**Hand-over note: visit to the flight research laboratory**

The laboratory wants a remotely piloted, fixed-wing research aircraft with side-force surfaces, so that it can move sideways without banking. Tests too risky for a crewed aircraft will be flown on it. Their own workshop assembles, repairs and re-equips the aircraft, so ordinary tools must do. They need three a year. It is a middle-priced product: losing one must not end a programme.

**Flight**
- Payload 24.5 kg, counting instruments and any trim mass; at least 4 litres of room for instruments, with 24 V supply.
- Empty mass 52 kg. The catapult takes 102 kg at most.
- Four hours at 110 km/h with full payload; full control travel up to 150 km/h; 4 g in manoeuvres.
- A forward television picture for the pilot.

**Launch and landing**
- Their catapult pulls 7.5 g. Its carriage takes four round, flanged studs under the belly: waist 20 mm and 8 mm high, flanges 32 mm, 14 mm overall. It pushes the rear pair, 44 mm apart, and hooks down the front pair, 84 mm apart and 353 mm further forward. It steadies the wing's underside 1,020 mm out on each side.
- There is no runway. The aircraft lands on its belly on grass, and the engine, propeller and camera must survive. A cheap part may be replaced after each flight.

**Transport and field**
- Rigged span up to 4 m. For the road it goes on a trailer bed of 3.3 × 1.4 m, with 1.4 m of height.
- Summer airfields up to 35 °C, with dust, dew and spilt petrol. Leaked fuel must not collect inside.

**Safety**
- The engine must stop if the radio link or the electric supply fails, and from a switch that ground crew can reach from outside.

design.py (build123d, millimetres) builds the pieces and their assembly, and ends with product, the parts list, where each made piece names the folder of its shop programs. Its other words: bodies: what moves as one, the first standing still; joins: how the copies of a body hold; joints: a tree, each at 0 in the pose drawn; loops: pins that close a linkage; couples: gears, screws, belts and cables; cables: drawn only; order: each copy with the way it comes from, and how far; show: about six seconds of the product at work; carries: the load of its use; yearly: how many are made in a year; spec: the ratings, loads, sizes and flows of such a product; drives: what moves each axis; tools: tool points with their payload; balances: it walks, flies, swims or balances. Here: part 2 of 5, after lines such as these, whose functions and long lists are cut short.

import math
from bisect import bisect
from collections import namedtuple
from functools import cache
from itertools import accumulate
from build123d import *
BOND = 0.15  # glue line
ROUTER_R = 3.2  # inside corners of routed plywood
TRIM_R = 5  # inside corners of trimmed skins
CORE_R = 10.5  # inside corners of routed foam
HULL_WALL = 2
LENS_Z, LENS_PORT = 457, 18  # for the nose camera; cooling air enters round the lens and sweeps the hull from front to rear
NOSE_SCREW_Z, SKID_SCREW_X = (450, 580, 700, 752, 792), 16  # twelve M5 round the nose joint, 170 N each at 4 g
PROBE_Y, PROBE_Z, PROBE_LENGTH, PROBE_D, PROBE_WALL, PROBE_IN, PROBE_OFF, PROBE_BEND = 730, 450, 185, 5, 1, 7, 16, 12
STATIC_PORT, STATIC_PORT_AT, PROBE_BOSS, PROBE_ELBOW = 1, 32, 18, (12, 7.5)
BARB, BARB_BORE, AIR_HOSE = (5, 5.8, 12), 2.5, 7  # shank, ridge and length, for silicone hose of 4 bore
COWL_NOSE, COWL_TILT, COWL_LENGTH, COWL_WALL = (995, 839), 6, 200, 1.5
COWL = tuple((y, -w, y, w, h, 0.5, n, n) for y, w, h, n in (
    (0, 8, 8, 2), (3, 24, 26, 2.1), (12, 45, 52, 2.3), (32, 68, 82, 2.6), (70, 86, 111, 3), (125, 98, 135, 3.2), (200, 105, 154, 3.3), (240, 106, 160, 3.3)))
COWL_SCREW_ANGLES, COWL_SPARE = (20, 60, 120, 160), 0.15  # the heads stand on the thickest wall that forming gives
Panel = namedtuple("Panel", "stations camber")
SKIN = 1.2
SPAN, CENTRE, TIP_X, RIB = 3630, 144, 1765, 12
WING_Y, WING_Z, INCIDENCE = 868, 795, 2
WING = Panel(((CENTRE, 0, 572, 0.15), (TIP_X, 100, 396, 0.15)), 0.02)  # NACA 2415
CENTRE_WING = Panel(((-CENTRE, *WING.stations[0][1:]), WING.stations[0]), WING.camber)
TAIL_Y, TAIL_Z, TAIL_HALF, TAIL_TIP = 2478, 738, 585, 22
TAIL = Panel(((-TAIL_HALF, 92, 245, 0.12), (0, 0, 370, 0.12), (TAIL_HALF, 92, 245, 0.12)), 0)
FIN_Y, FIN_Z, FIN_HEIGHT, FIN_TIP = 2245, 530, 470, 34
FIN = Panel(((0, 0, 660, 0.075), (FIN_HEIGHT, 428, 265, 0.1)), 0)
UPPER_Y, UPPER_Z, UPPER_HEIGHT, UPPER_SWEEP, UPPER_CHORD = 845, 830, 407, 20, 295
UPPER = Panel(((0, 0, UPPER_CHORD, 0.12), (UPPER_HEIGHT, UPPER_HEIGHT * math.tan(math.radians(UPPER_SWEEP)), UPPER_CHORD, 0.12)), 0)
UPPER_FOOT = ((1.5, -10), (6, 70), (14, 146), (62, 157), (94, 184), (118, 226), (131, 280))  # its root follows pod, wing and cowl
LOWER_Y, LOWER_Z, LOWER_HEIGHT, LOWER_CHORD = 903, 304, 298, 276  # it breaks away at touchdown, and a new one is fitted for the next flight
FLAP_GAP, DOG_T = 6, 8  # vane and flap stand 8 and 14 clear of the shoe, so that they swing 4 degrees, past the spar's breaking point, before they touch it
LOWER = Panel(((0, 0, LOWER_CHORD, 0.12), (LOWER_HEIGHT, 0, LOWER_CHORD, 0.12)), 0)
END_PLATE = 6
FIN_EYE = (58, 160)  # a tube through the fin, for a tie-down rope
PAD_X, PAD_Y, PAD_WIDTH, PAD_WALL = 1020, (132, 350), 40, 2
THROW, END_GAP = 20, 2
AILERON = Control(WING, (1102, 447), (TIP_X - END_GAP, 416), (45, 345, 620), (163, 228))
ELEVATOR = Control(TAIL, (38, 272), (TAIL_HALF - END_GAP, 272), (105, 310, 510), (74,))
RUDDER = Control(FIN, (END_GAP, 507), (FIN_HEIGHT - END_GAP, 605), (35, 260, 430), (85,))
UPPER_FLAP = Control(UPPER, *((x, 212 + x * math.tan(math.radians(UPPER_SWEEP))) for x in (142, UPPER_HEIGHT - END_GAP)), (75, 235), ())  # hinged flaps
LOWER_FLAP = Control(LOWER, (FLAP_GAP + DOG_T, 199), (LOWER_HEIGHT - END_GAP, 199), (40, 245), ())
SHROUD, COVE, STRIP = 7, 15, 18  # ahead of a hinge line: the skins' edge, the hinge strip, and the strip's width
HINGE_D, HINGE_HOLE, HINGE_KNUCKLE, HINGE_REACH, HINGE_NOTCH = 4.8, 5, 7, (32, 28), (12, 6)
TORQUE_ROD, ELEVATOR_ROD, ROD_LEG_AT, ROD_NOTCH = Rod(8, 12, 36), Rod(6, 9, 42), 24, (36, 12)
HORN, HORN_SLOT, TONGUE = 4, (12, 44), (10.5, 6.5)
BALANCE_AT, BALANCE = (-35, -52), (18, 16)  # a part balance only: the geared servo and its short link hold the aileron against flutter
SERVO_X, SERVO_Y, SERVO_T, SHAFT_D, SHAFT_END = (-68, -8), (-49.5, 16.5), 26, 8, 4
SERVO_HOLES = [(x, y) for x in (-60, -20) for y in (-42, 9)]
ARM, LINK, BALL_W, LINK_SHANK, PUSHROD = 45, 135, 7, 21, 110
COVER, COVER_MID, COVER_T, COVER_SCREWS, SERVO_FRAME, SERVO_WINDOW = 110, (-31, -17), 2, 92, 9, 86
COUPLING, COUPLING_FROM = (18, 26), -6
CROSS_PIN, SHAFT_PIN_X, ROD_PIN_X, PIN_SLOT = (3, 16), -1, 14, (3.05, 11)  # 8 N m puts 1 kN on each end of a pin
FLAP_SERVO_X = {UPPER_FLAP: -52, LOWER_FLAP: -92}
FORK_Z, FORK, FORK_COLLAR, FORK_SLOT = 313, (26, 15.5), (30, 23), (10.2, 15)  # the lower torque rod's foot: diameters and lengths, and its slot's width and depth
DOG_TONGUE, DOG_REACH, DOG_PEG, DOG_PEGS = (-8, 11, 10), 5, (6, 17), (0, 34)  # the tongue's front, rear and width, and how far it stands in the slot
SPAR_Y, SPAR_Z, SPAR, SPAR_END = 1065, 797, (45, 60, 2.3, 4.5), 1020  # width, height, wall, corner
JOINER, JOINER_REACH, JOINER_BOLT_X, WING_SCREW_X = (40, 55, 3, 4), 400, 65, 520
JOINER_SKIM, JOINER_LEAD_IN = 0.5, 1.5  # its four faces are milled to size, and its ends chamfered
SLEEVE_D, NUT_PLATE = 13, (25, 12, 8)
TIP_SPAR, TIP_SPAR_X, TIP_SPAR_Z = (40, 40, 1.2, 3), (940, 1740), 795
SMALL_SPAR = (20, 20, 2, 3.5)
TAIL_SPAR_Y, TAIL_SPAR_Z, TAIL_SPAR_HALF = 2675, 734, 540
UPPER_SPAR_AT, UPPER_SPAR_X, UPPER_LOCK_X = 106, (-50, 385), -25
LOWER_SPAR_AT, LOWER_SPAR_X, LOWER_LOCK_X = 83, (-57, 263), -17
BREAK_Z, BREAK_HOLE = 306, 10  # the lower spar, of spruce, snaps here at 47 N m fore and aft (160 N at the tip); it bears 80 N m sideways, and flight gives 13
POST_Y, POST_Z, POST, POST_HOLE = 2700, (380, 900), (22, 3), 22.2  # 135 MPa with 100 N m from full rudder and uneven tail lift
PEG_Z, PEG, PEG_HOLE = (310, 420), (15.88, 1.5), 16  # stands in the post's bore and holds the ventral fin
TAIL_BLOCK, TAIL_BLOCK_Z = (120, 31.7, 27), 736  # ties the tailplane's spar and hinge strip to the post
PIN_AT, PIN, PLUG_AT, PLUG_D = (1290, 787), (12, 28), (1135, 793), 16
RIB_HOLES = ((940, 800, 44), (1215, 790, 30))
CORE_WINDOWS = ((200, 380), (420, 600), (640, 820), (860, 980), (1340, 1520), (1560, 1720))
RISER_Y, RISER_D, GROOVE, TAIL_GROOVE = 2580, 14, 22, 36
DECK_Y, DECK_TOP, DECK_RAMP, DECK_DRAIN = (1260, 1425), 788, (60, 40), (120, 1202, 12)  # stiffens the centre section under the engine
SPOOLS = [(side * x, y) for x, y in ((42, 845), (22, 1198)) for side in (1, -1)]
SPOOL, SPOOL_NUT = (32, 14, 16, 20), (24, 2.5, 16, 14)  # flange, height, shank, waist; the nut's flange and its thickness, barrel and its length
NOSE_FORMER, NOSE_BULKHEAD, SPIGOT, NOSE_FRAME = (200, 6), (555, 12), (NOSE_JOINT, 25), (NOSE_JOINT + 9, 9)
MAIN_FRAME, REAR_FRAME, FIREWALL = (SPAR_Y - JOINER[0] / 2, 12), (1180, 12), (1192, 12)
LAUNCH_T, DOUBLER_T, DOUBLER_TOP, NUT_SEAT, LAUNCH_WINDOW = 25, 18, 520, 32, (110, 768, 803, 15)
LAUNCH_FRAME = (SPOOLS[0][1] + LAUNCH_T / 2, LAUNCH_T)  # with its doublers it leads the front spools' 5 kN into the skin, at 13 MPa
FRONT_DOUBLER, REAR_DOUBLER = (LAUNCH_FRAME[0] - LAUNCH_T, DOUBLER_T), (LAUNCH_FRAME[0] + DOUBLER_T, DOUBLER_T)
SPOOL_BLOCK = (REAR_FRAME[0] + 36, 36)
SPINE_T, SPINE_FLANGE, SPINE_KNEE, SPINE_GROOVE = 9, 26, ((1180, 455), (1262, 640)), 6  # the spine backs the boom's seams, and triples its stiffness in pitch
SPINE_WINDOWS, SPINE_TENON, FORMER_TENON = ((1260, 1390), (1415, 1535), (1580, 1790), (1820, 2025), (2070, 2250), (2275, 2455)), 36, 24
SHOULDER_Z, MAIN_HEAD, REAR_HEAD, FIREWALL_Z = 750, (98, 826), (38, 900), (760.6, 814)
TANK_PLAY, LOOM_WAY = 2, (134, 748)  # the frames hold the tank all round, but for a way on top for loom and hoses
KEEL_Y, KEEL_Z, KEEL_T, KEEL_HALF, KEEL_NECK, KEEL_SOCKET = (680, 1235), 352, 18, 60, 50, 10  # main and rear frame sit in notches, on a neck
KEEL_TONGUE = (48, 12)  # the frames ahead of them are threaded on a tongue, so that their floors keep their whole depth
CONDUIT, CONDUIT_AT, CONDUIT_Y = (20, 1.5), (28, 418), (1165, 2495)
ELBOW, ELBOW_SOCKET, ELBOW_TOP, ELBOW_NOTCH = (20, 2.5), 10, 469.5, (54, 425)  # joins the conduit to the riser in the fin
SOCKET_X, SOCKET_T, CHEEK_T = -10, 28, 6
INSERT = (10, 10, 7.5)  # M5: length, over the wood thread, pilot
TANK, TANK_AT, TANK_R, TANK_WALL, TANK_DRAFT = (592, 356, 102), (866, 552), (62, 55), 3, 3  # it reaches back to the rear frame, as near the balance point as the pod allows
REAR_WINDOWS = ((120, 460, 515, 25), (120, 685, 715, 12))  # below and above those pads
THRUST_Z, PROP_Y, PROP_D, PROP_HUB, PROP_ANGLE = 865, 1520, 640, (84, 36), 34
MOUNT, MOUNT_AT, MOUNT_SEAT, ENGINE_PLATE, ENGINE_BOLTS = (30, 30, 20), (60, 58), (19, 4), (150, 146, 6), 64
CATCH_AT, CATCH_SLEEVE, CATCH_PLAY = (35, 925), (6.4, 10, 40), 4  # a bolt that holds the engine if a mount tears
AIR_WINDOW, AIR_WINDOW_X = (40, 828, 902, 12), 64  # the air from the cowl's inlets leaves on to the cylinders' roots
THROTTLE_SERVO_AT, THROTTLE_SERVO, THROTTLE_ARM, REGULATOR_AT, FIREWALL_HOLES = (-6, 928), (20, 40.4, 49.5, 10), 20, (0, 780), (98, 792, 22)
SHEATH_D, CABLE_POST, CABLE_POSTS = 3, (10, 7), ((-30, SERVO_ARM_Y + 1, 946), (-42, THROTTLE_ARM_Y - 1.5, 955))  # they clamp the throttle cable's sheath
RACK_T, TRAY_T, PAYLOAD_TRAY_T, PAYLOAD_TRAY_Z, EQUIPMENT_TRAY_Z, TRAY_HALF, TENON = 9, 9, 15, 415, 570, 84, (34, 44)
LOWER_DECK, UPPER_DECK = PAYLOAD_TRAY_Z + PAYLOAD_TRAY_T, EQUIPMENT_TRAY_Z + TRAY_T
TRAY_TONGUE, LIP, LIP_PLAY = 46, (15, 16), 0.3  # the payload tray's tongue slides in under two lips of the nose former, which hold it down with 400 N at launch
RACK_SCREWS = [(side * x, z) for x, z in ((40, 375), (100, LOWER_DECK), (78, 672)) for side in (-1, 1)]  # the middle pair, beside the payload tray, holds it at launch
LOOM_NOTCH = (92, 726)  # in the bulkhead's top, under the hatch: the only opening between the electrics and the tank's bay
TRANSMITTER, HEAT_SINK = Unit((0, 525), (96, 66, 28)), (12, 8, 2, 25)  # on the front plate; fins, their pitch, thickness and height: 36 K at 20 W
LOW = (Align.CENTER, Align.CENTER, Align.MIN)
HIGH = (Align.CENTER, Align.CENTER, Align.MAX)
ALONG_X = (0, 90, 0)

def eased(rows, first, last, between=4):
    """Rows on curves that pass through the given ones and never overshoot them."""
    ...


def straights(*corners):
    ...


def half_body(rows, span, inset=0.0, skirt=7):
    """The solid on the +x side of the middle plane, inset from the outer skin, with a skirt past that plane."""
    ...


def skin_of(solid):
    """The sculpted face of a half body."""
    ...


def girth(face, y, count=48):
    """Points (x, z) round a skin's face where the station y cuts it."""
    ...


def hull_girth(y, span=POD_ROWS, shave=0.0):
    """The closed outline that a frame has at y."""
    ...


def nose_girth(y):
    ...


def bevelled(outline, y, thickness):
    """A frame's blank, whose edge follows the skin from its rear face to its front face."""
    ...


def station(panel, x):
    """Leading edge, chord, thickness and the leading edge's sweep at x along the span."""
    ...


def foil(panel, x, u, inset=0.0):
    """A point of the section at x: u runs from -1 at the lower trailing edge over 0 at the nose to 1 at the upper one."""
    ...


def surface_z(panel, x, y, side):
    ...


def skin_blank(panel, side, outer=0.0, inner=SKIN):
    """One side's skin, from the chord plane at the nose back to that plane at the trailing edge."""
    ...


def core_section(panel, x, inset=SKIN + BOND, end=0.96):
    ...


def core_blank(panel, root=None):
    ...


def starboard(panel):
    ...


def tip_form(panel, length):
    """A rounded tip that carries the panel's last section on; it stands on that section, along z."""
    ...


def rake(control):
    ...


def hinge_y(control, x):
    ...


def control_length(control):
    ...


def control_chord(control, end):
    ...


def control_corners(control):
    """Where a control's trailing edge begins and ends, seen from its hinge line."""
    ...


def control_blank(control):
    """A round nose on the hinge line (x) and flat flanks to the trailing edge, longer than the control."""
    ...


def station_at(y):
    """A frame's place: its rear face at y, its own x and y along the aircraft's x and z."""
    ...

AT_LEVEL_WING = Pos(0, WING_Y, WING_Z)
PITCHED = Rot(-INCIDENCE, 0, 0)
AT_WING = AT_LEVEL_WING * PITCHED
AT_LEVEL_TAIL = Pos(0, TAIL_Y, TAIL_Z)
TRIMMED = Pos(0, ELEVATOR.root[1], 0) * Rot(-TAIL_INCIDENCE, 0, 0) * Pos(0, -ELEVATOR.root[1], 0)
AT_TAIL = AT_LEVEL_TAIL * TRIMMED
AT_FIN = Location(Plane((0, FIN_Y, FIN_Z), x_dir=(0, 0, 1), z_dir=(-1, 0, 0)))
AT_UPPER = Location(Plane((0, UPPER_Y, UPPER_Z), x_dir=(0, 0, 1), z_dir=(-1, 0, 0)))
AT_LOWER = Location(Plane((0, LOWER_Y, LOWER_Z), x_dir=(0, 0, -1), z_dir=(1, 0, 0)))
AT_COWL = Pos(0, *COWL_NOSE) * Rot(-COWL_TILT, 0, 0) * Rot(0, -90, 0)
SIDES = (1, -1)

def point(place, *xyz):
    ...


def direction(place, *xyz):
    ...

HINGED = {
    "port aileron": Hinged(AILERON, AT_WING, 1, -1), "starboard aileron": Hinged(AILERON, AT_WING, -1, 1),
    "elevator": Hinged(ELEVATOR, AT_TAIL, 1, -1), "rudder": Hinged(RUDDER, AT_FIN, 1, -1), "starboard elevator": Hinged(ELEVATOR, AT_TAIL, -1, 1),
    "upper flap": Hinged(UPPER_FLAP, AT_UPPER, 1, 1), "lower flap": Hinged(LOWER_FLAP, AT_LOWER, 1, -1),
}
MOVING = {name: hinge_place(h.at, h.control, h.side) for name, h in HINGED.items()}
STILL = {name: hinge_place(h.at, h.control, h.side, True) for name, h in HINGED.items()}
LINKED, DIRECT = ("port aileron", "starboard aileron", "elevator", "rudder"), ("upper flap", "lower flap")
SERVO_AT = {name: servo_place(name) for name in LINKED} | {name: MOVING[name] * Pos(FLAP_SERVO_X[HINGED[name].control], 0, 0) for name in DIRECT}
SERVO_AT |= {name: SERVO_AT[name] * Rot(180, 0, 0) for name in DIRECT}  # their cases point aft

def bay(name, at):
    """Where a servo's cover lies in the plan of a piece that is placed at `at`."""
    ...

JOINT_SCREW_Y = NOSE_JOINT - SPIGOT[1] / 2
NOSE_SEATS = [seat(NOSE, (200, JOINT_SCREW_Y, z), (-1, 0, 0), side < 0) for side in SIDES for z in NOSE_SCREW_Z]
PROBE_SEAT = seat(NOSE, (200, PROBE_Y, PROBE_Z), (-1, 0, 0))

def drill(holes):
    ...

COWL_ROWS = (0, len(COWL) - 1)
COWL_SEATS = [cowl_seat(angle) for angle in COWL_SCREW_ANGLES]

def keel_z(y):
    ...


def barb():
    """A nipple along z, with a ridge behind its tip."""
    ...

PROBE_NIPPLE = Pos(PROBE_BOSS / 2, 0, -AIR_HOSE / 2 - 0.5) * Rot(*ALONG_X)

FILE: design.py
def make_probe_boss():
    """Bonded inside the skin, so that a knock bends the probe before it tears it out; it turns the probe's bore up along the hull, into a nipple."""
    skin, nipple = Plane((0, 0, PROBE_IN), z_dir=(PROBE_SEAT.z_dir.Z, 0, PROBE_SEAT.z_dir.X)).offset(-HULL_WALL - BOND), barb()
    with BuildPart() as boss:
        Cylinder(PROBE_BOSS / 2, PROBE_IN, align=LOW)
        Cylinder(PROBE_ELBOW[0] / 2, PROBE_ELBOW[1], align=HIGH)
        with Locations(PROBE_NIPPLE):
            add(nipple)
            Cylinder(BARB[1] / 2, PROBE_BOSS / 2, align=HIGH)
            Cylinder(BARB_BORE / 2, PROBE_BOSS / 2, align=HIGH, mode=Mode.SUBTRACT)
        Cylinder(PROBE_D / 2 + 0.05, PROBE_IN, align=LOW, mode=Mode.SUBTRACT)
        Cylinder(PROBE_D / 2 - PROBE_WALL, PROBE_ELBOW[1] - 2, align=HIGH, mode=Mode.SUBTRACT)
        split(bisect_by=skin, keep=Keep.BOTTOM)
    return boss.part


# ---------------------------------------------------------------- skins and cores


def behind(control, ahead, start, end, side=1, radius=0):
    """All that lies aft of a line `ahead` of the hinge line, between two places along the span."""
    line = [(side * x, hinge_y(control, x) - ahead / math.cos(rake(control))) for x in (start, end)]
    with BuildSketch() as area:
        Polygon(*[*line, (side * end, 900), (side * start, 900)][::side], align=None)
        if radius:
            fillet(area.vertices().sort_by_distance((*line[0], 0))[0], radius)
    return area.sketch


def whole_span(control, ahead):
    """The same, from end to end of the panel."""
    start, end = control.panel.stations[0][0] - 30, control.panel.stations[-1][0] + 30
    slope = math.tan(rake(control))
    with BuildSketch() as area:
        Polygon(*[(x, control.root[1] + (x - control.root[0]) * slope - ahead / math.cos(rake(control))) for x in (start, end)], (end, 900), (start, 900), align=None)
    return area.sketch


def wing_skin_cutouts(side, face):
    name, (root, tip) = LINKED[side < 0], [(x, sum(station(WING, x)[:2])) for x in (CENTRE - 30, TIP_X)]
    aileron = behind(AILERON, SHROUD, AILERON.root[0] - END_GAP, TIP_X + 30, side, TRIM_R)
    with BuildSketch() as cutouts:
        Polygon(*[(side * x, y) for x, y in (root, tip, (tip[0], 900), (root[0], 900))][::side], align=None)
        add(aileron)
        if face < 0:
            with Locations(bay(name, AT_WING)):
                RectangleRounded(COVER + 3, COVER + 3, CORE_R + 1.5)
            with Locations((side * WING_SCREW_X, point(AT_WING.inverse(), 0, SPAR_Y, SPAR_Z - 38).Y)):
                Circle(6)
    return cutouts.sketch


def centre_skin_cutouts(face):
    """Above: the well for cowl and engine, and the upper spar's hole. Below: the way into the pod, and a drain each side behind the firewall."""
    rim = [point(AT_WING.inverse() * AT_COWL, 0, row[0] - 2 * (row[0] < 100), row[3] + 2.5) for row in eased(COWL, 1, 6, 2)]
    chord = WING.stations[0][2]
    with BuildSketch() as cutouts:
        with Locations((0, chord + 50)):
            Rectangle(400, 100)
        if face > 0:
            with BuildLine():
                front = Spline(*[(p.X, p.Y) for p in rim[::-1]], *[(-p.X, p.Y) for p in rim])
                Polyline(front @ 1, (CENTRE - RIB - 0.5, (front @ 1).Y + 40), (CENTRE - RIB - 0.5, chord + 50), (RIB + 0.5 - CENTRE, chord + 50), (RIB + 0.5 - CENTRE, (front @ 0).Y + 40), front @ 0)
            make_face()
            with Locations((0, point(AT_WING.inverse() * UPPER_SPAR_PLACE, 8, 0, 0).Y)):
                RectangleRounded(26, 32, TRIM_R)
        else:
            ys = (MAIN_FRAME[0] - MAIN_FRAME[1] - 8 - WING_Y, MAIN_FRAME[0] + 20 - WING_Y, REAR_FRAME[0] + 8 - WING_Y)
            Polygon(*[(x, y) for x, y in zip((MAIN_HEAD[0] + 5, MAIN_HEAD[0] + 5, REAR_HEAD[0] + 8), ys)], *[(-x, y) for x, y in zip((REAR_HEAD[0] + 8, MAIN_HEAD[0] + 5, MAIN_HEAD[0] + 5), ys[::-1])], align=None)
            fillet(cutouts.vertices().filter_by(lambda v: v.Y < chord - 1), TRIM_R)
            with Locations(*[(side * DECK_DRAIN[0], DECK_DRAIN[1] - WING_Y) for side in SIDES]):
                Circle(DECK_DRAIN[2] / 2)
    return cutouts.sketch


def tail_skin_cutouts(face):
    rear = whole_span(ELEVATOR, SHROUD)
    with BuildSketch() as cutouts:
        add(rear)
        with Locations((0, point(AT_TAIL.inverse(), 0, POST_Y, TAIL_SPAR_Z + 16 * face).Y)):
            Circle(POST_HOLE / 2 + 0.5)
        if face < 0:
            with Locations(bay("elevator", AT_TAIL)):
                RectangleRounded(COVER + 3, COVER + 3, CORE_R + 1.5)
            with Locations((0, point(AT_TAIL.inverse(), 0, RISER_Y, TAIL_Z - 30).Y)):
                Circle(RISER_D / 2)
    return cutouts.sketch


def tailplane_slot(clearance):
    """The tailplane's section in the plan of the fin, open to the rear."""
    end = math.sqrt((ELEVATOR.root[1] - SHROUD) / TAIL.stations[1][2])
    points = [point(AT_FIN.inverse() * AT_TAIL, *foil(TAIL, 0, end * (k / 20 - 1), -clearance)) for k in range(41)]
    with BuildSketch() as slot:
        with BuildLine():
            nose = Spline(*[(p.X, p.Y) for p in points])
            Polyline(nose @ 1, ((nose @ 1).X, 800), ((nose @ 0).X, 800), nose @ 0)
        make_face()
    return slot.sketch


def fin_skin_cutouts(face):
    rear, slot = whole_span(RUDDER, SHROUD), tailplane_slot(0.4)
    with BuildSketch() as cutouts:
        add([rear, slot])
        with Locations(FIN_EYE):
            Circle(CONDUIT[0] / 2 + BOND)
        if face < 0:
            with Locations(bay("rudder", AT_FIN)):
                RectangleRounded(COVER + 3, COVER + 3, CORE_R + 1.5)
    return cutouts.sketch


def upper_cutouts(ahead):
    rear = whole_span(UPPER_FLAP, ahead)
    with BuildSketch() as cutouts:
        add(rear)
        with BuildLine():
            Polyline(*UPPER_FOOT[:3])
            Spline(*UPPER_FOOT[2:])
            Polyline(UPPER_FOOT[-1], (-40, UPPER_FOOT[-1][1]), (-40, UPPER_FOOT[0][1]), UPPER_FOOT[0])
        make_face()
    return cutouts.sketch


Skin = namedtuple("Skin", "panel face cutouts")
SKINS = {
    "port upper wing skin": Skin(WING, 1, lambda: wing_skin_cutouts(1, 1)), "port lower wing skin": Skin(WING, -1, lambda: wing_skin_cutouts(1, -1)),
    "starboard upper wing skin": Skin(starboard(WING), 1, lambda: wing_skin_cutouts(-1, 1)), "starboard lower wing skin": Skin(starboard(WING), -1, lambda: wing_skin_cutouts(-1, -1)),
    "upper centre skin": Skin(CENTRE_WING, 1, lambda: centre_skin_cutouts(1)), "lower centre skin": Skin(CENTRE_WING, -1, lambda: centre_skin_cutouts(-1)),
    "upper tailplane skin": Skin(TAIL, 1, lambda: tail_skin_cutouts(1)), "lower tailplane skin": Skin(TAIL, -1, lambda: tail_skin_cutouts(-1)),
    "starboard fin skin": Skin(FIN, 1, lambda: fin_skin_cutouts(1)), "port fin skin": Skin(FIN, -1, lambda: fin_skin_cutouts(-1)),
    "starboard upper vane skin": Skin(UPPER, 1, lambda: upper_cutouts(SHROUD)), "port upper vane skin": Skin(UPPER, -1, lambda: upper_cutouts(SHROUD)),
    "lower vane skin": Skin(LOWER, 1, lambda: whole_span(LOWER_FLAP, SHROUD)),
}


def trimmed_skin(name):
    panel, face, cutouts = SKINS[name]
    blank, scrap = skin_blank(panel, face), cutouts()
    with BuildPart() as skin:
        add(blank)
        extrude(scrap, 100, both=True, mode=Mode.SUBTRACT)
    return skin.part


def make_port_upper_wing_skin():
    return trimmed_skin("port upper wing skin")


def make_port_lower_wing_skin():
    return trimmed_skin("port lower wing skin")


def make_starboard_upper_wing_skin():
    return trimmed_skin("starboard upper wing skin")


def make_starboard_lower_wing_skin():
    return trimmed_skin("starboard lower wing skin")


def make_upper_centre_skin():
    return trimmed_skin("upper centre skin")


def make_lower_centre_skin():
    return trimmed_skin("lower centre skin")


def make_upper_tailplane_skin():
    return trimmed_skin("upper tailplane skin")


def make_lower_tailplane_skin():
    return trimmed_skin("lower tailplane skin")


def make_starboard_fin_skin():
    return trimmed_skin("starboard fin skin")


def make_port_fin_skin():
    return trimmed_skin("port fin skin")


def make_starboard_upper_vane_skin():
    return trimmed_skin("starboard upper vane skin")


def make_port_upper_vane_skin():
    return trimmed_skin("port upper vane skin")


def make_lower_vane_skin():
    return trimmed_skin("lower vane skin")


UPPER_SPAR_PLACE = AT_UPPER * Pos(0, UPPER_SPAR_AT, 0) * Rot(0, 0, UPPER_SWEEP)  # x along the spar
LOWER_SPAR_PLACE = AT_LOWER * Pos(0, LOWER_SPAR_AT, 0)
Core = namedtuple("Core", "blank cutouts slots")  # slots: an outline and the height of its floor; all are let in from below


def spar_slot(place, start, end, width):
    with BuildSketch() as slot:
        with Locations(place * Pos((start + end) / 2, 0)):
            RectangleRounded(abs(end - start) + 2 * CORE_R, width + 2 * BOND, min(CORE_R, width / 2 - 1))
    return slot.sketch


def wing_core_plan(side):
    cove = behind(AILERON, COVE + STRIP + BOND, AILERON.root[0] - END_GAP, TIP_X + 30, side, CORE_R)
    rear = [(x, station(WING, x)[0] + 0.9 * station(WING, x)[1]) for x in (CENTRE - 30, TIP_X)]
    with BuildSketch() as cutouts:
        Polygon(*[(side * x, y) for x, y in (*rear, (TIP_X, 900), (CENTRE - 30, 900))][::side], align=None)
        add(cove)
        with Locations(bay(LINKED[side < 0], AT_LEVEL_WING)):
            RectangleRounded(COVER + 2 * BOND, COVER + 1, CORE_R)
        for start, end in CORE_WINDOWS:
            edge, chord, *_ = station(WING, end)
            for front, back in ((SPAR_Y - WING_Y + 45, edge + 0.65 * chord), (edge + 0.08 * chord, SPAR_Y - WING_Y - 45)):
                if back - front > 40:
                    with Locations((side * (start + end) / 2, (front + back) / 2)):
                        RectangleRounded(end - start, back - front, 15)
    line = Pos(0, SPAR_Y - WING_Y)
    slots = [(spar_slot(line, side * CENTRE, side * SPAR_END, SPAR[0]), SPAR_Z - WING_Z + SPAR[1] / 2 + BOND),
             (spar_slot(line, side * TIP_SPAR_X[0], side * TIP_SPAR_X[1], TIP_SPAR[0]), TIP_SPAR_Z - WING_Z + TIP_SPAR[1] / 2 + BOND),
             (spar_slot(Pos(0, PLUG_AT[0] - WING_Y), side * CENTRE, side * 1200, GROOVE), PLUG_AT[1] - WING_Z + 7)]
    panel = WING if side > 0 else starboard(WING)
    blank = Solid.make_loft([core_section(panel, side * x) for x in (CENTRE + RIB + BOND, TIP_X - BOND)], True)
    return Core(PITCHED * blank, cutouts.sketch, slots)


def tail_core_plan():
    rear = whole_span(ELEVATOR, COVE + STRIP + BOND)
    with BuildSketch() as cutouts:
        add(rear)
        with Locations(bay("elevator", AT_LEVEL_TAIL)):
            RectangleRounded(COVER + 2 * BOND, COVER + 1, CORE_R)
        with Locations((0, TAIL_SPAR_Y - TAIL_Y)):
            RectangleRounded(TAIL_BLOCK[0] + 1, 100, CORE_R, align=(Align.CENTER, Align.MIN))
    slots = [(spar_slot(Pos(0, TAIL_SPAR_Y - TAIL_Y), -TAIL_SPAR_HALF, TAIL_SPAR_HALF, SMALL_SPAR[0]), TAIL_SPAR_Z - TAIL_Z + SMALL_SPAR[1] / 2 + BOND),
             (spar_slot(Pos(0, RISER_Y - TAIL_Y - (TAIL_GROOVE - GROOVE) / 2), -2, 40, TAIL_GROOVE), -2)]
    return Core(TRIMMED * core_blank(TAIL), cutouts.sketch, slots)


def fin_core_plan():
    rear, slot = whole_span(RUDDER, COVE + STRIP + BOND), tailplane_slot(0.1)
    with BuildSketch() as cutouts:
        add([rear, slot])
        with Locations(bay("rudder", AT_FIN)):
            RectangleRounded(COVER + 2 * BOND, COVER + 1, CORE_R)
        with Locations(FIN_EYE):
            Circle(CONDUIT[0] / 2 + BOND)
    run_out = spar_slot(Pos(0, POST_Y - FIN_Y), POST_Z[1] - FIN_Z - 2, POST_Z[1] - FIN_Z + 6, POST[0] + 4)
    return Core(core_blank(FIN), cutouts.sketch, [(spar_slot(Pos(0, RISER_Y - FIN_Y), -10, TAIL_Z - FIN_Z - 10, GROOVE), 6), (run_out, POST_HOLE / 2 + 0.5)])


def upper_core_plan():
    slot = spar_slot(AT_UPPER.inverse() * UPPER_SPAR_PLACE, *UPPER_SPAR_X, SMALL_SPAR[0])
    return Core(core_blank(UPPER), upper_cutouts(COVE + STRIP + BOND), [(slot, SMALL_SPAR[1] / 2 + BOND)])


def lower_core_plan():
    slot = spar_slot(Pos(0, LOWER_SPAR_AT), *LOWER_SPAR_X, SMALL_SPAR[0])
    return Core(core_blank(LOWER), whole_span(LOWER_FLAP, COVE + STRIP + BOND), [(slot, SMALL_SPAR[1] / 2 + BOND)])


def routed_core(plan):
    with BuildPart() as core:
        add(plan.blank)
        extrude(plan.cutouts, 100, both=True, mode=Mode.SUBTRACT)
        for outline, floor in plan.slots:
            extrude(Pos(0, 0, floor) * outline, 120, dir=(0, 0, -1), mode=Mode.SUBTRACT)
    return core.part


def make_port_wing_core():
    return routed_core(wing_core_plan(1))


def make_starboard_wing_core():
    return routed_core(wing_core_plan(-1))


def make_tailplane_core():
    return routed_core(tail_core_plan())


POST_GROOVE = Plane((POST_Z[1] - FIN_Z + 1, POST_Y - FIN_Y, 0), x_dir=(0, 1, 0), z_dir=(1, 0, 0))


def make_fin_core():
    blank = routed_core(fin_core_plan())
    with BuildPart() as core:
        add(blank)
        with BuildSketch(POST_GROOVE):
            with Locations((0, -25)):
                SlotCenterToCenter(50, POST_HOLE, rotation=90)
        extrude(amount=-POST_Z[1], mode=Mode.SUBTRACT)
    return core.part


def make_upper_vane_core():
    return routed_core(upper_core_plan())


def make_lower_vane_core():
    return routed_core(lower_core_plan())


def make_port_wing_tip():
    with BuildPart() as tip:
        add(tip_form(WING, SPAN / 2 - TIP_X))
    return tip.part


def make_starboard_wing_tip():
    with BuildPart() as tip:
        add(tip_form(WING, SPAN / 2 - TIP_X))
        mirror(about=Plane.XZ, mode=Mode.REPLACE)
    return tip.part


def make_tailplane_tip():
    with BuildPart() as tip:
        add(tip_form(TAIL, TAIL_TIP))
    return tip.part


def make_fin_tip():
    with BuildPart() as tip:
        add(tip_form(FIN, FIN_TIP))
    return tip.part


def end_plate(panel):
    outline = Plane.YZ.to_local_coords(Pos(-panel.stations[-1][0], 0, 0) * core_section(panel, panel.stations[-1][0], 0, 1))
    with BuildPart() as plate:
        with BuildSketch():
            make_face(outline.edges())
        extrude(amount=END_PLATE)
    return plate.part

def make_upper_vane_tip():
    return end_plate(UPPER)


def make_lower_vane_tip():
    return end_plate(LOWER)


PAD_PANEL = Panel(tuple((x, *station(WING, PAD_X)[:2], WING.stations[0][3]) for x in (-PAD_WIDTH / 2, PAD_WIDTH / 2)), WING.camber)


def make_wing_pad():
    """They steady the wing in the catapult's cradle, and lie on solid core."""
    blank = skin_blank(PAD_PANEL, -1, -PAD_WALL - BOND, -BOND)
    with BuildPart() as pad:
        add(blank)
        with Locations((0, sum(PAD_Y) / 2)):
            Box(2 * PAD_WIDTH, PAD_Y[1] - PAD_Y[0], 200, mode=Mode.INTERSECT)
    return pad.part


# ---------------------------------------------------------------- controls


def control_notches(control, rod):
    """One at each hinge, and one at the root for a torque rod."""
    with BuildSketch() as notches:
        with Locations(*[(x, HINGE_NOTCH[1] - 15) for x in control.hinges]):
            RectangleRounded(HINGE_NOTCH[0], 30, ROUTER_R)
        if rod:
            with Locations((ROD_NOTCH[0] - 25, ROD_NOTCH[1] - 17)):
                RectangleRounded(50, 34, ROUTER_R)
    return notches.sketch


def control_plan(control):
    (a, b), length, lean = control_corners(control), control_length(control), math.tan(rake(control))
    with BuildSketch() as plan:
        Polygon((-20 * lean, -20), (length - 20 * lean, -20), (b.X, b.Y), (a.X, a.Y), align=None)
    return plan.sketch


def control_slots(places):
    with BuildSketch() as slots:
        with Locations(*[(x, sum(HORN_SLOT) / 2) for x in places]):
            SlotOverall(HORN_SLOT[1] - HORN_SLOT[0], HORN + 0.2, rotation=90)
    return slots.sketch


def control_holes(control, rod):
    holes = [(Plane((x, HINGE_NOTCH[1], 0), z_dir=(0, -1, 0)), HINGE_HOLE, HINGE_REACH[1] - HINGE_NOTCH[1] + 1) for x in control.hinges]
    holes += [(Plane((0, y, 0), z_dir=(-1, 0, 0)), DOG_PEG[0] + 0.2, DOG_PEG[1] + 1) for y in DOG_PEGS] * (control is LOWER_FLAP)
    return holes + [(Plane((ROD_LEG_AT, ROD_NOTCH[1], 0), z_dir=(0, -1, 0)), rod.d + 0.1, rod.leg - ROD_NOTCH[1] + 1)] if rod else holes


CONTROLS = {  # each with its torque rod and its slots
    "aileron": (AILERON, None, AILERON.slots), "port elevator": (ELEVATOR, ELEVATOR_ROD, ELEVATOR.slots), "starboard elevator": (ELEVATOR, ELEVATOR_ROD, ()),
    "rudder": (RUDDER, None, RUDDER.slots), "upper flap": (UPPER_FLAP, TORQUE_ROD, ()), "lower flap": (LOWER_FLAP, None, ()),
}


def control_surface(name):
    control, rod, slots = CONTROLS[name]
    blank, plan, cuts = control_blank(control), control_plan(control), [control_notches(control, rod), *[control_slots([x]) for x in slots]]
    with BuildPart() as surface:
        add(blank)
        extrude(plan, 20, both=True, mode=Mode.INTERSECT)
        for cut in cuts:
            extrude(cut, 20, both=True, mode=Mode.SUBTRACT)
        add(drill(control_holes(control, rod)), mode=Mode.SUBTRACT)
    return surface.part


def make_aileron():
    return control_surface("aileron")


def make_port_elevator():
    return control_surface("port elevator")


def make_starboard_elevator():
    return control_surface("starboard elevator")


def make_rudder():
    return control_surface("rudder")


def make_upper_flap():
    return control_surface("upper flap")


def make_lower_flap():
    return control_surface("lower flap")


def make_flap_dog():
    """Pegged and bonded on the lower flap's root. Its tongue stands in the torque rod's slot, which is open below and aft, and leaves with the vane."""
    (front, rear, width), blank = DOG_TONGUE, control_blank(LOWER_FLAP)
    top = FORK_Z + DOG_REACH - MOVING["lower flap"].position.Z
    with BuildPart() as dog:
        with Locations((0, control_chord(LOWER_FLAP, LOWER_FLAP.root), 0)):
            Box(DOG_T, 100, 40, align=(Align.MAX, Align.MAX, Align.CENTER))
        add(blank, mode=Mode.INTERSECT)
        with Locations((0, front, 0)):
            Box(top, rear - front, width, align=(Align.MAX, Align.MIN, Align.CENTER))
        chamfer(dog.faces().sort_by(Axis.X)[0].edges(), 0.5)
        with Locations(*[(0, y, 0) for y in DOG_PEGS]):
            Cylinder(DOG_PEG[0] / 2, DOG_PEG[1], rotation=ALONG_X, align=LOW)
        chamfer(dog.edges().group_by(Axis.X)[-1], 0.5)
    return dog.part


STRIP_AT = {name: STILL[name] * Pos(0, -COVE, 0) * Rot(90, 0, 0) for name in HINGED}  # z ahead, from the strip's rear face


def strip_span(control):
    """A hinge strip's ends and holes along its hinge line."""
    if control is ELEVATOR:
        root = control.root[0]
        return (2 - TAIL_HALF - root, TAIL_HALF - 2 - root), [side * (root + x) - root for side in SIDES for x in control.hinges]
    return ({AILERON: 12, UPPER_FLAP: -8, LOWER_FLAP: 2 - LOWER_FLAP.root[0]}.get(control, 2), round(control_length(control) - 14 * (control.tip[1] > control.root[1]) - 2)), control.hinges


def hinge_strip(name):
    """A rear spar that fills the room between both skins, and is bonded to them."""
    control, at, side, _ = HINGED[name]
    (start, end), holes = strip_span(control)
    room = STRIP_AT[name].inverse() * at * core_blank(control.panel if side > 0 else starboard(control.panel))
    with BuildPart() as strip:
        with Locations(((start + end) / 2, 0)):
            Box(end - start, 80, STRIP, align=LOW)
        add(room, mode=Mode.INTERSECT)
        with Locations(*[(x, 0, STRIP) for x in holes]):
            Hole(HINGE_HOLE / 2, STRIP)
    return strip.part


def make_port_aileron_hinge_strip():
    return hinge_strip("port aileron")


def make_starboard_aileron_hinge_strip():
    return hinge_strip("starboard aileron")


def make_elevator_hinge_strip():
    return hinge_strip("elevator")


def make_rudder_hinge_strip():
    return hinge_strip("rudder")


def make_upper_hinge_strip():
    return hinge_strip("upper flap")


def make_lower_hinge_strip():
    return hinge_strip("lower flap")


def horn_outline(tip):
    """A tongue for a control's slot, and a blade that ends round a hole at tip."""
    front, rear = HORN_SLOT[0] + HORN / 2 + 0.3, HORN_SLOT[1] - HORN / 2 - 0.3
    across = Vector(15 + tip[1], 28 - tip[0]).normalized() * 6
    with BuildSketch() as outline:
        Polygon((front, TONGUE[0]), (front, -15), Vector(tip) + across, Vector(tip) - across, (rear, -13), (rear, TONGUE[1]), align=None)
        with Locations(tip):
            Circle(6.5)
    return outline.sketch


def horn_plate(tip, hole):
    outline = horn_outline(tip)
    with BuildPart() as horn:
        extrude(outline, HORN)
        with Locations((*tip, HORN)):
            Hole(hole / 2)
    return horn.part


def make_horn():
    return horn_plate((0, -ARM), 3.1)


def make_balance_arm():
    return horn_plate(BALANCE_AT, 4.5)


def make_balance_weight():
    with BuildPart() as weight:
        Cylinder(BALANCE[0] / 2, BALANCE[1], align=LOW)
        chamfer(weight.edges().filter_by(GeomType.CIRCLE), 1)
        Cylinder(2, BALANCE[1], align=LOW, mode=Mode.SUBTRACT)  # M4
    return weight.part


def bent_rod(rod, *corners):
    with BuildPart() as bent:
        with BuildLine() as path:
            FilletPolyline(*corners, radius=rod.bend)
        with BuildSketch(Plane(path.line @ 0, z_dir=path.line % 0)):
            Circle(rod.d / 2)
        sweep(path=path.line)
    return bent.part


def rod_pin_hole(at):
    """For the cross pin, which lies along the flap's chord and so sets its neutral."""
    return [(Plane(Vector(at) + (0, TORQUE_ROD.d / 2, 0), z_dir=(0, 1, 0)), CROSS_PIN[0] + 0.05, TORQUE_ROD.d + 2)]


UPPER_ROD_CORNERS = (FLAP_SERVO_X[UPPER_FLAP] + SHAFT_END + 1, 0), (ROD_LEG_AT, 0), (ROD_LEG_AT, TORQUE_ROD.leg)
UPPER_ROD_HOLES = rod_pin_hole((FLAP_SERVO_X[UPPER_FLAP] + ROD_PIN_X, 0, 0))
LOWER_SERVO_Z = SERVO_AT["lower flap"].position.Z
LOWER_ROD_LENGTH, LOWER_ROD_HOLES = LOWER_SERVO_Z - SHAFT_END - 1 - FORK_Z, rod_pin_hole((0, 0, LOWER_SERVO_Z - ROD_PIN_X - FORK_Z))
JOINER_HALF = ELEVATOR.root[0] + ROD_LEG_AT
JOINER_CORNERS = (-JOINER_HALF, ELEVATOR_ROD.leg), (-JOINER_HALF, 0), (JOINER_HALF, 0), (JOINER_HALF, ELEVATOR_ROD.leg)


def make_upper_torque_rod():
    return drilled(bent_rod(TORQUE_ROD, *UPPER_ROD_CORNERS), UPPER_ROD_HOLES)


def make_lower_torque_rod():
    """Stays in the aircraft. Its forked foot turns in the shoe, and its collar meets the keel board before its tip can reach the servo's shaft."""
    with BuildPart() as rod:
        Cylinder(FORK[0] / 2, FORK[1], align=LOW)
        with Locations((0, 0, FORK[1])):
            Cylinder(FORK_COLLAR[0] / 2, FORK_COLLAR[1], align=LOW)
        Cylinder(TORQUE_ROD.d / 2, LOWER_ROD_LENGTH, align=LOW)
        chamfer([rod.edges().sort_by(Axis.Z)[k] for k in (0, -1)], 0.5)
        Box(FORK_SLOT[0], 2 * FORK[0], FORK_SLOT[1], align=LOW, mode=Mode.SUBTRACT)
        add(drill(LOWER_ROD_HOLES), mode=Mode.SUBTRACT)
    return rod.part


def make_elevator_joiner():
    return bent_rod(ELEVATOR_ROD, *JOINER_CORNERS)


COUPLING_BORE, COUPLING_LEAD_IN = SHAFT_D + 0.1, 1
COUPLING_HOLES = [(Plane((0, COUPLING[0] / 2, SHAFT_PIN_X - COUPLING_FROM), z_dir=(0, 1, 0)), CROSS_PIN[0], COUPLING[0] + 2)]


def make_coupling():
    """Pinned to a servo's shaft. The torque rod plugs into its other end, with a cross pin in the slot."""
    with BuildPart() as coupling:
        Cylinder(COUPLING[0] / 2, COUPLING[1], align=LOW)
        chamfer(coupling.edges().filter_by(GeomType.CIRCLE), 0.5)
        Cylinder(COUPLING_BORE / 2, COUPLING[1], align=LOW, mode=Mode.SUBTRACT)
        chamfer(coupling.edges().filter_by(GeomType.CIRCLE).filter_by(lambda edge: edge.radius < COUPLING[0] / 4), COUPLING_LEAD_IN)
        with Locations((0, 0, COUPLING[1])):
            Box(PIN_SLOT[0], 2 * COUPLING[0], PIN_SLOT[1], align=HIGH, mode=Mode.SUBTRACT)
        add(drill(COUPLING_HOLES), mode=Mode.SUBTRACT)
    return coupling.part


COVER_SLOT = (40, 6)


def make_servo_cover():
    with BuildPart() as cover:
        with BuildSketch():
            with Locations(COVER_MID):
                RectangleRounded(COVER - 1, COVER - 1, CORE_R)
                with GridLocations(COVER_SCREWS, COVER_SCREWS, 2, 2):
                    Circle(1.7, mode=Mode.SUBTRACT)
            with Locations(*SERVO_HOLES):
                Circle(2.25, mode=Mode.SUBTRACT)
            SlotOverall(*COVER_SLOT, rotation=90, mode=Mode.SUBTRACT)
        extrude(amount=COVER_T)
    return cover.part


def make_servo_frame():
    with BuildSketch() as window:
        Rectangle(SERVO_WINDOW, SERVO_WINDOW)
        chamfer(window.vertices(), 11)
        fillet(window.vertices(), ROUTER_R)
    with BuildPart() as frame:
        with BuildSketch():
            RectangleRounded(COVER, COVER - 1, CORE_R + 1)
            add(window.sketch, mode=Mode.SUBTRACT)
            with GridLocations(COVER_SCREWS, COVER_SCREWS, 2, 2):
                Circle(1, mode=Mode.SUBTRACT)
        extrude(amount=SERVO_FRAME)
    return frame.part




def box_tube(section, start, end, holes=()):
    width, height, wall, corner = section
    with BuildPart() as tube:
        with BuildSketch(Plane.YZ.offset(start)):
            RectangleRounded(width, height, corner)
            RectangleRounded(width - 2 * wall, height - 2 * wall, corner - wall, mode=Mode.SUBTRACT)
        extrude(amount=end - start)
        if holes:
            add(drill(holes), mode=Mode.SUBTRACT)
    return tube.part


def underside(section, x):
    return Plane((x, 0, -section[1] / 2), z_dir=(0, 0, -1)), 5.5, section[2] + 3


Tube = namedtuple("Tube", "section start end holes")
JOINER_STOCK = JOINER[0] + 2 * JOINER_SKIM, JOINER[1] + 2 * JOINER_SKIM, JOINER[2] + JOINER_SKIM, JOINER[3] + 3 * JOINER_SKIM
TUBES = {
    "wing joiner": Tube(JOINER_STOCK, -CENTRE - JOINER_REACH, CENTRE + JOINER_REACH, [underside(JOINER, side * WING_SCREW_X) for side in SIDES]
                        + [(Plane((side * JOINER_BOLT_X, JOINER[0] / 2, 0), z_dir=(0, 1, 0)), *hole) for side in SIDES for hole in ((8.5, JOINER[0] + 3), (SLEEVE_D + 0.2, 8))]),
    "main spar": Tube(SPAR, CENTRE, SPAR_END, [underside(SPAR, WING_SCREW_X)]),
    "tip spar": Tube(TIP_SPAR, *TIP_SPAR_X, []),
    "tailplane spar": Tube(SMALL_SPAR, -TAIL_SPAR_HALF, TAIL_SPAR_HALF, []),
    "upper vane spar": Tube(SMALL_SPAR, *UPPER_SPAR_X, [underside(SMALL_SPAR, UPPER_LOCK_X)]),
}


def make_wing_joiner():
    tube = box_tube(*TUBES["wing joiner"])
    with BuildPart() as joiner:
        Box(2 * (CENTRE + JOINER_REACH), *JOINER[:2])
        chamfer(joiner.edges().filter_by(Axis.X, reverse=True), JOINER_LEAD_IN)
        add(tube, mode=Mode.INTERSECT)
    return joiner.part


def make_main_spar():
    return box_tube(*TUBES["main spar"])


def make_tip_spar():
    return box_tube(*TUBES["tip spar"])


def make_tailplane_spar():
    return box_tube(*TUBES["tailplane spar"])


def make_upper_vane_spar():
    return box_tube(*TUBES["upper vane spar"])


LOWER_SPAR_HOLES = [(Plane((LOWER_Z - BREAK_Z, SMALL_SPAR[0] / 2, 0), z_dir=(0, 1, 0)), BREAK_HOLE, SMALL_SPAR[0] + 4), (Plane((LOWER_LOCK_X, 0, SMALL_SPAR[1] / 2)), 3, SMALL_SPAR[1] + 2)]


def make_lower_vane_spar():
    """The weak link, and all that holds the vane. Its stub stays in the keel's blind socket."""
    with BuildPart() as spar:
        with BuildSketch(Plane.YZ.offset(LOWER_SPAR_X[0])):
            RectangleRounded(*SMALL_SPAR[:2], SMALL_SPAR[3])
        extrude(amount=LOWER_SPAR_X[1] - LOWER_SPAR_X[0])
        add(drill(LOWER_SPAR_HOLES), mode=Mode.SUBTRACT)
    return spar.part


def make_nut_plate():
    """Bonded inside a spar or under a cover's lap, for an M5 screw."""
    with BuildPart() as plate:
        Box(*NUT_PLATE, align=LOW)
        Cylinder(2.5, NUT_PLATE[2], align=LOW, mode=Mode.SUBTRACT)
    return plate.part


def round_tube(d, wall, length):
    with BuildPart() as tube:
        with BuildSketch():
            Circle(d / 2)
            Circle(d / 2 - wall, mode=Mode.SUBTRACT)
        extrude(amount=length)
    return tube.part


def make_fin_post():
    return round_tube(*POST, POST_Z[1] - POST_Z[0])


def make_ventral_peg():
    return round_tube(*PEG, PEG_Z[1] - PEG_Z[0])


TAIL_BLOCK_Y = TAIL_SPAR_Y + SMALL_SPAR[0] / 2 + BOND + TAIL_BLOCK[1] / 2
TAIL_BLOCK_HOLES = [(Plane((0, POST_Y - TAIL_BLOCK_Y, TAIL_BLOCK[2] / 2)), POST_HOLE, TAIL_BLOCK[2] + 8)]


def make_tailplane_block():
    with BuildPart() as block:
        Box(*TAIL_BLOCK)
        add(drill(TAIL_BLOCK_HOLES), mode=Mode.SUBTRACT)
    return block.part


FIN_EYE_HALF = math.ceil(surface_z(FIN, *FIN_EYE, 1))


def make_fin_eye():
    return round_tube(*CONDUIT, 2 * FIN_EYE_HALF)


def make_conduit():
    return round_tube(*CONDUIT, CONDUIT_Y[1] - CONDUIT_Y[0])


ELBOW_WAY = (CONDUIT_AT[0], CONDUIT_Y[1], CONDUIT_AT[1]), (CONDUIT_AT[0], RISER_Y - 20, CONDUIT_AT[1]), (0, RISER_Y, CONDUIT_AT[1] + 24), (0, RISER_Y, ELBOW_TOP)
ELBOW_BEND = 24


def make_conduit_elbow():
    """With it the way from the fin to the access cover is one smooth tube, down which a new lead is pushed."""
    with BuildPart() as elbow:
        with BuildLine() as path:
            FilletPolyline(*ELBOW_WAY, radius=ELBOW_BEND)
        with BuildSketch(Plane(ELBOW_WAY[0], z_dir=(0, 1, 0))):
            Circle(ELBOW[0] / 2)
            Circle(ELBOW[0] / 2 - ELBOW[1], mode=Mode.SUBTRACT)
        sweep(path=path.line)
        with Locations(Plane(ELBOW_WAY[0], z_dir=(0, -1, 0)).offset(-ELBOW[1])):
            Cylinder(CONDUIT[0] / 2 + ELBOW[1], ELBOW_SOCKET + ELBOW[1], align=LOW)
            Cylinder(ELBOW[0] / 2 - ELBOW[1], ELBOW[1], align=LOW, mode=Mode.SUBTRACT)
        with Locations(Plane(ELBOW_WAY[0], z_dir=(0, -1, 0))):
            Cylinder(CONDUIT[0] / 2 + BOND, ELBOW_SOCKET, align=LOW, mode=Mode.SUBTRACT)
    return elbow.part


def rib_outline(x):
    """The room inside the wing's skins at x; a rib's own x and y are the aircraft's y and z."""
    return Face(Plane.YZ.to_local_coords(Pos(-x, 0, 0) * AT_WING * core_section(WING, x, end=0.95)))


def wing_rib(x, section, pin_play):
    outline = rib_outline(x)
    with BuildPart() as rib:
        with BuildSketch():
            add(outline)
            with Locations((SPAR_Y, SPAR_Z)):
                RectangleRounded(section[0] + 2 * BOND, section[1] + 2 * BOND, section[3], mode=Mode.SUBTRACT)
            for y, z, d in (*RIB_HOLES, (*PIN_AT, PIN[0] + pin_play), (*PLUG_AT, PLUG_D + 0.2)):
                with Locations((y, z)):
                    Circle(d / 2, mode=Mode.SUBTRACT)
        extrude(amount=RIB)
    return rib.part


def make_root_rib():
    return wing_rib(CENTRE + RIB, SPAR, 0.1)


def make_centre_rib():
    return wing_rib(CENTRE, JOINER, 0.3)


def wing_inside(y, face):
    """The point at y that lies a glue line inside the centre section's upper (1) or lower (-1) skin."""
    return point(AT_WING, *foil(CENTRE_WING, 0, face * math.sqrt((y - WING_Y) / WING.stations[0][2]), SKIN + BOND))


DECK_SOLE = [wing_inside(y, -1) for y in DECK_Y]
AT_DECK = Location(Plane(DECK_SOLE[0], x_dir=(1, 0, 0), z_dir=Vector(1, 0, 0).cross(DECK_SOLE[1] - DECK_SOLE[0])))
DECK_HALF = CENTRE - RIB - BOND


def make_centre_deck():
    """A beam from rib to rib, bonded on the lower skin; it closes the trailing edge, and lifts that skin's first mode to three times the engine's speed."""
    corners = [*DECK_SOLE, wing_inside(DECK_Y[1], 1), (0, DECK_Y[1] - DECK_RAMP[1], DECK_TOP), (0, DECK_Y[0] + DECK_RAMP[0], DECK_TOP), DECK_SOLE[0] + direction(AT_DECK, 0, 0, 4)]
    with BuildPart() as deck:
        with BuildSketch(Plane.YZ):
            Polygon(*[tuple(point(AT_DECK.inverse(), *corner))[1:] for corner in corners], align=None)
        extrude(amount=DECK_HALF, both=True)
    return deck.part


SOCKET_FLOOR = SMALL_SPAR[1] / 2 + BOND - SOCKET_X


def socket_slot():
    foot = point(UPPER_SPAR_PLACE, UPPER_SPAR_X[0] + 45, 0, 0)
    with BuildSketch() as slot:
        with Locations((foot.Y, foot.Z)):
            RectangleRounded(SMALL_SPAR[0] + 2 * BOND, 100, 4.2, rotation=-UPPER_SWEEP)
    return slot.sketch


def socket_outline():
    outline = rib_outline(CENTRE)
    with BuildSketch() as rib:
        add(outline)
        with Locations((MAIN_FRAME[0] - MAIN_FRAME[1], WING_Z)):
            Rectangle(600, 200, align=(Align.MIN, Align.CENTER), mode=Mode.SUBTRACT)
        with Locations((COWL_NOSE[0] - 8, UPPER_Z + 1)):  # clears the cowl's rim
            RectangleRounded(100, 40, 6, align=Align.MIN, mode=Mode.SUBTRACT)
        with Locations((995, 798)):
            Circle(18, mode=Mode.SUBTRACT)
    return rib.sketch


def make_socket_rib():
    """Carries the upper side-force surface's spar."""
    outline, slot, lock = socket_outline(), socket_slot(), point(UPPER_SPAR_PLACE, UPPER_LOCK_X, 0, 0)
    with BuildPart() as rib:
        extrude(outline, SOCKET_T, dir=(0, 0, 1))
        extrude(slot, SOCKET_FLOOR, dir=(0, 0, 1), mode=Mode.SUBTRACT)
        with Locations((lock.Y, lock.Z, SOCKET_T)):
            Hole(2.75)
    return rib.part


def make_socket_cheek():
    """Closes the rib's slot, so that the spar bears on wood both ways."""
    outline = socket_outline()
    with BuildPart() as cheek:
        extrude(outline, CHEEK_T, dir=(0, 0, 1))
    return cheek.part


# ---------------------------------------------------------------- frames


def opening(width, bottom, top, radius, x=0):
    with BuildSketch() as window:
        with Locations((x, (bottom + top) / 2)):
            RectangleRounded(width, top - bottom, radius)
    return window.sketch


def bores(d, places):
    with BuildSketch() as holes:
        with Locations(*places):
            Circle(d / 2)
    return holes.sketch


RELIEF, RELIEF_OFF = ROUTER_R + 0.3, 2.2  # the cutter runs into a corner that has to take a square edge


def square_notch(width, bottom, top, x=0):
    """An opening whose four corners are relieved."""
    with BuildSketch() as notch:
        with Locations((x, (bottom + top) / 2)):
            Rectangle(width, top - bottom)
            with GridLocations(width - 2 * RELIEF_OFF, top - bottom - 2 * RELIEF_OFF, 2, 2):
                Circle(RELIEF)
    return notch.sketch


def mortise(place, thickness, tenon, angle=90):
    """Its round ends lie clear of the tenon."""
    with BuildSketch() as slot:
        with Locations(place):
            RectangleRounded(tenon + 2 * ROUTER_R + 0.3, thickness + 2 * BOND, min(ROUTER_R, thickness / 2 + 0.1), rotation=angle)
    return slot.sketch


def tenon(place, width, length, angle=0):
    """Stands on an edge, along the place's y: the tongue to add, and the reliefs to cut beside it."""
    with BuildSketch() as tongue:
        with Locations(Location(place, angle)):
            Rectangle(width, 2 * length)
    with BuildSketch() as reliefs:
        with Locations(Location(place, angle) * Pos(0, RELIEF_OFF)), GridLocations(width + 2 * RELIEF_OFF, 1, 2, 1):
            Circle(RELIEF)
    return tongue.sketch, reliefs.sketch


def tank_window():
    return [Pos(0, TANK_AT[1]) * tank_section(-TANK_PLAY), opening(LOOM_WAY[0], TANK_AT[1], LOOM_WAY[1], 8)]


def front_windows():
    """For the tank and for the keel board's tongue."""
    return [*tank_window(), mortise((0, KEEL_Z + KEEL_TONGUE[1] / 2), *KEEL_TONGUE[::-1], 0)]


def shouldered(half, top):
    """What a wing frame keeps: all of the hull up to the shoulders, and a narrower head inside the wing."""
    with BuildSketch() as keep:
        Polygon((200, 300), (200, SHOULDER_Z), (half, SHOULDER_Z), (half, top), (-half, top), (-half, SHOULDER_Z), (-200, SHOULDER_Z), (-200, 300), align=None)
        fillet(keep.vertices().filter_by(lambda v: abs(v.X) < 199 and v.Y < SHOULDER_Z + 1), ROUTER_R)
    return keep.sketch


def frame(place, windows, keep=None, outline=hull_girth, more=None):
    blank = bevelled(outline, *place)
    with BuildPart() as plate:
        add(blank)
        if keep:
            extrude(keep, place[1], dir=(0, 0, 1), mode=Mode.INTERSECT)
        if more:
            extrude(more, place[1], dir=(0, 0, 1))
        for window in windows:
            extrude(window, place[1], dir=(0, 0, 1), mode=Mode.SUBTRACT)
    return plate.part


def drilled(blank, holes):
    with BuildPart() as plate:
        add(blank)
        add(drill(holes), mode=Mode.SUBTRACT)
    return plate.part


def local(place, plane):
    return Plane(place.inverse() * Location(plane))


def make_nose_former():
    """Camera and transmitter pass its window; below that, the payload tray's tongue lies between its sill and two lips."""
    windows = [opening(TRANSMITTER.size[0] + 12, LOWER_DECK + LIP[1], EQUIPMENT_TRAY_Z, 12), opening(2 * (TRAY_TONGUE - LIP[0]), PAYLOAD_TRAY_Z + 1, LENS_Z, ROUTER_R),
               square_notch(2 * (TRAY_TONGUE + LIP_PLAY), PAYLOAD_TRAY_Z, LOWER_DECK + LIP_PLAY)]
    return frame(NOSE_FORMER, windows, outline=nose_girth)


def make_nose_bulkhead():
    """The rack draws out aft through its opening."""
    side = [(62, 388), (TRAY_HALF + 4, 407), (TRAY_HALF + 4, 620), (52, 686)]
    with BuildSketch() as way:
        Polygon(*side, *[(-x, z) for x, z in side[::-1]], align=None)
        fillet(way.vertices(), 6)
    return frame(NOSE_BULKHEAD, [way.sketch, opening(*LOOM_NOTCH, 800, 6), bores(INSERT[2], RACK_SCREWS)], outline=nose_girth)


SKID_INSERTS = [Plane((side * SKID_SCREW_X, JOINT_SCREW_Y, keel_z(JOINT_SCREW_Y) + 3.5), z_dir=(0, 0, -1)) for side in SIDES]
JOINT_INSERTS = [plane.offset(-HULL_WALL - 0.6) for plane in NOSE_SEATS] + SKID_INSERTS
SPIGOT_HOLES = [(local(station_at(SPIGOT[0]), plane.offset(2)), INSERT[2], 20 if plane in SKID_INSERTS else 14) for plane in JOINT_INSERTS]


def spigot_blank():
    return frame(SPIGOT, front_windows(), outline=nose_girth)


def make_nose_spigot():
    return drilled(spigot_blank(), SPIGOT_HOLES)


def make_nose_frame():
    return frame(NOSE_FRAME, front_windows())


def spool_holes(place, spools):
    """From below, through a frame's floor."""
    return [(Plane((x, keel_z(y), place[0] - y), z_dir=(0, -1, 0)), SPOOL[2] + 0.2, KEEL_Z + KEEL_T + 8 - keel_z(y)) for x, y in spools]


LAUNCH_HOLES, BLOCK_HOLES = spool_holes(LAUNCH_FRAME, SPOOLS[:2]), spool_holes(SPOOL_BLOCK, SPOOLS[2:])


def launch_frame_blank():
    seats = [opening(NUT_SEAT, KEEL_Z + KEEL_T, KEEL_Z + 60, ROUTER_R, x) for x, _ in SPOOLS[:2]]
    return frame(LAUNCH_FRAME, [*front_windows(), *seats, opening(*LAUNCH_WINDOW)])


def make_launch_frame():
    """A closed ring at the front spools, whose nuts sit on its floor."""
    return drilled(launch_frame_blank(), LAUNCH_HOLES)


def doubler(place):
    return frame(place, front_windows(), opening(400, 300, DOUBLER_TOP, 1))


def make_front_doubler():
    return doubler(FRONT_DOUBLER)


def make_rear_doubler():
    return doubler(REAR_DOUBLER)


def spool_block_blank():
    return frame(SPOOL_BLOCK, [], opening(2 * KEEL_NECK, 300, KEEL_Z - BOND, 1))


def make_spool_block():
    """Fills the room between skin and keel board round the rear spools."""
    return drilled(spool_block_blank(), BLOCK_HOLES)


def make_main_frame():
    """The hull is widest here, so the edge is square."""
    windows = [*tank_window(), square_notch(2 * (KEEL_NECK + BOND), KEEL_Z, KEEL_Z + 60), bores(8.5, [(side * JOINER_BOLT_X, SPAR_Z) for side in SIDES])]
    return frame(MAIN_FRAME, windows, shouldered(*MAIN_HEAD), lambda _: hull_girth(MAIN_FRAME[0] - MAIN_FRAME[1], shave=0.1))


def make_rear_frame():
    windows = [square_notch(2 * (KEEL_NECK + BOND), KEEL_Z, KEEL_Z + KEEL_T + 0.3), bores(CONDUIT[0] + 0.2, [(side * CONDUIT_AT[0], CONDUIT_AT[1]) for side in SIDES]),
               mortise((0, CONDUIT_AT[1]), SPINE_T, SPINE_TENON), *[opening(*window) for window in REAR_WINDOWS]]
    return frame(REAR_FRAME, windows, keep=shouldered(REAR_HEAD[0], SHOULDER_Z + 30), more=opening(2 * REAR_HEAD[0], SHOULDER_Z + 10, REAR_HEAD[1], 5))

def cowl_girth(y):
    points = [Vector(x, z) for x, z in girth(AT_COWL * skin_of(half_body(COWL, COWL_ROWS, COWL_WALL + BOND)), y)]
    points = sorted((points, points[::-1]), key=lambda run: run[0].X)[1]
    return Wire([Edge.make_spline(points, parameters=list(range(len(points)))), *straights(points[-1], (-90, FIREWALL_Z[0] + 20), (90, FIREWALL_Z[0] + 20), points[0])])


MOUNTS = [(sx * MOUNT_AT[0], THRUST_Z + sz * MOUNT_AT[1]) for sz in SIDES for sx in SIDES]
THROTTLE_EARS = [(THROTTLE_SERVO_AT[0] + sx * THROTTLE_SERVO[2] / 2, THROTTLE_SERVO_AT[1] + sz * THROTTLE_SERVO[3] / 2) for sz in SIDES for sx in SIDES]
REGULATOR_PITCH = 54
REGULATOR_EARS = [(REGULATOR_AT[0] + sx * REGULATOR_PITCH / 2, REGULATOR_AT[1]) for sx in SIDES]
COWL_SCREWS = [AT_COWL * Location(plane.offset(COWL_SPARE)) for plane in COWL_SEATS]
FIREWALL_PILOTS = [(local(station_at(FIREWALL[0]), Plane(place)), 2.5, 18) for place in COWL_SCREWS]


def firewall_blank():
    x, z = THROTTLE_SERVO_AT
    windows = [bores(10, [(side * (COWL[-2][3] + 1), FIREWALL_Z[1] + 7) for side in SIDES]), bores(8.8, MOUNTS), bores(2, THROTTLE_EARS + REGULATOR_EARS),
               bores(FIREWALL_HOLES[2], [(side * FIREWALL_HOLES[0], FIREWALL_HOLES[1]) for side in SIDES]), bores(6.5, [CATCH_AT]), bores(4.5, [CABLE_POSTS[0][::2]]),
               *[opening(*AIR_WINDOW, side * AIR_WINDOW_X) for side in SIDES], opening(THROTTLE_SERVO[1] + 0.6, z - THROTTLE_SERVO[0] / 2 - 0.3, z + THROTTLE_SERVO[0] / 2 + 0.3, 1.6, x)]
    blank = frame(FIREWALL, windows, outline=cowl_girth, more=opening(2 * DECK_HALF, FIREWALL_Z[0], FIREWALL_Z[1] + 5, 2))
    return drilled(blank, [(Plane((*mount, FIREWALL[1])), *MOUNT_SEAT) for mount in MOUNTS])  # seats for the lock nuts


def make_firewall():
    return drilled(firewall_blank(), FIREWALL_PILOTS)
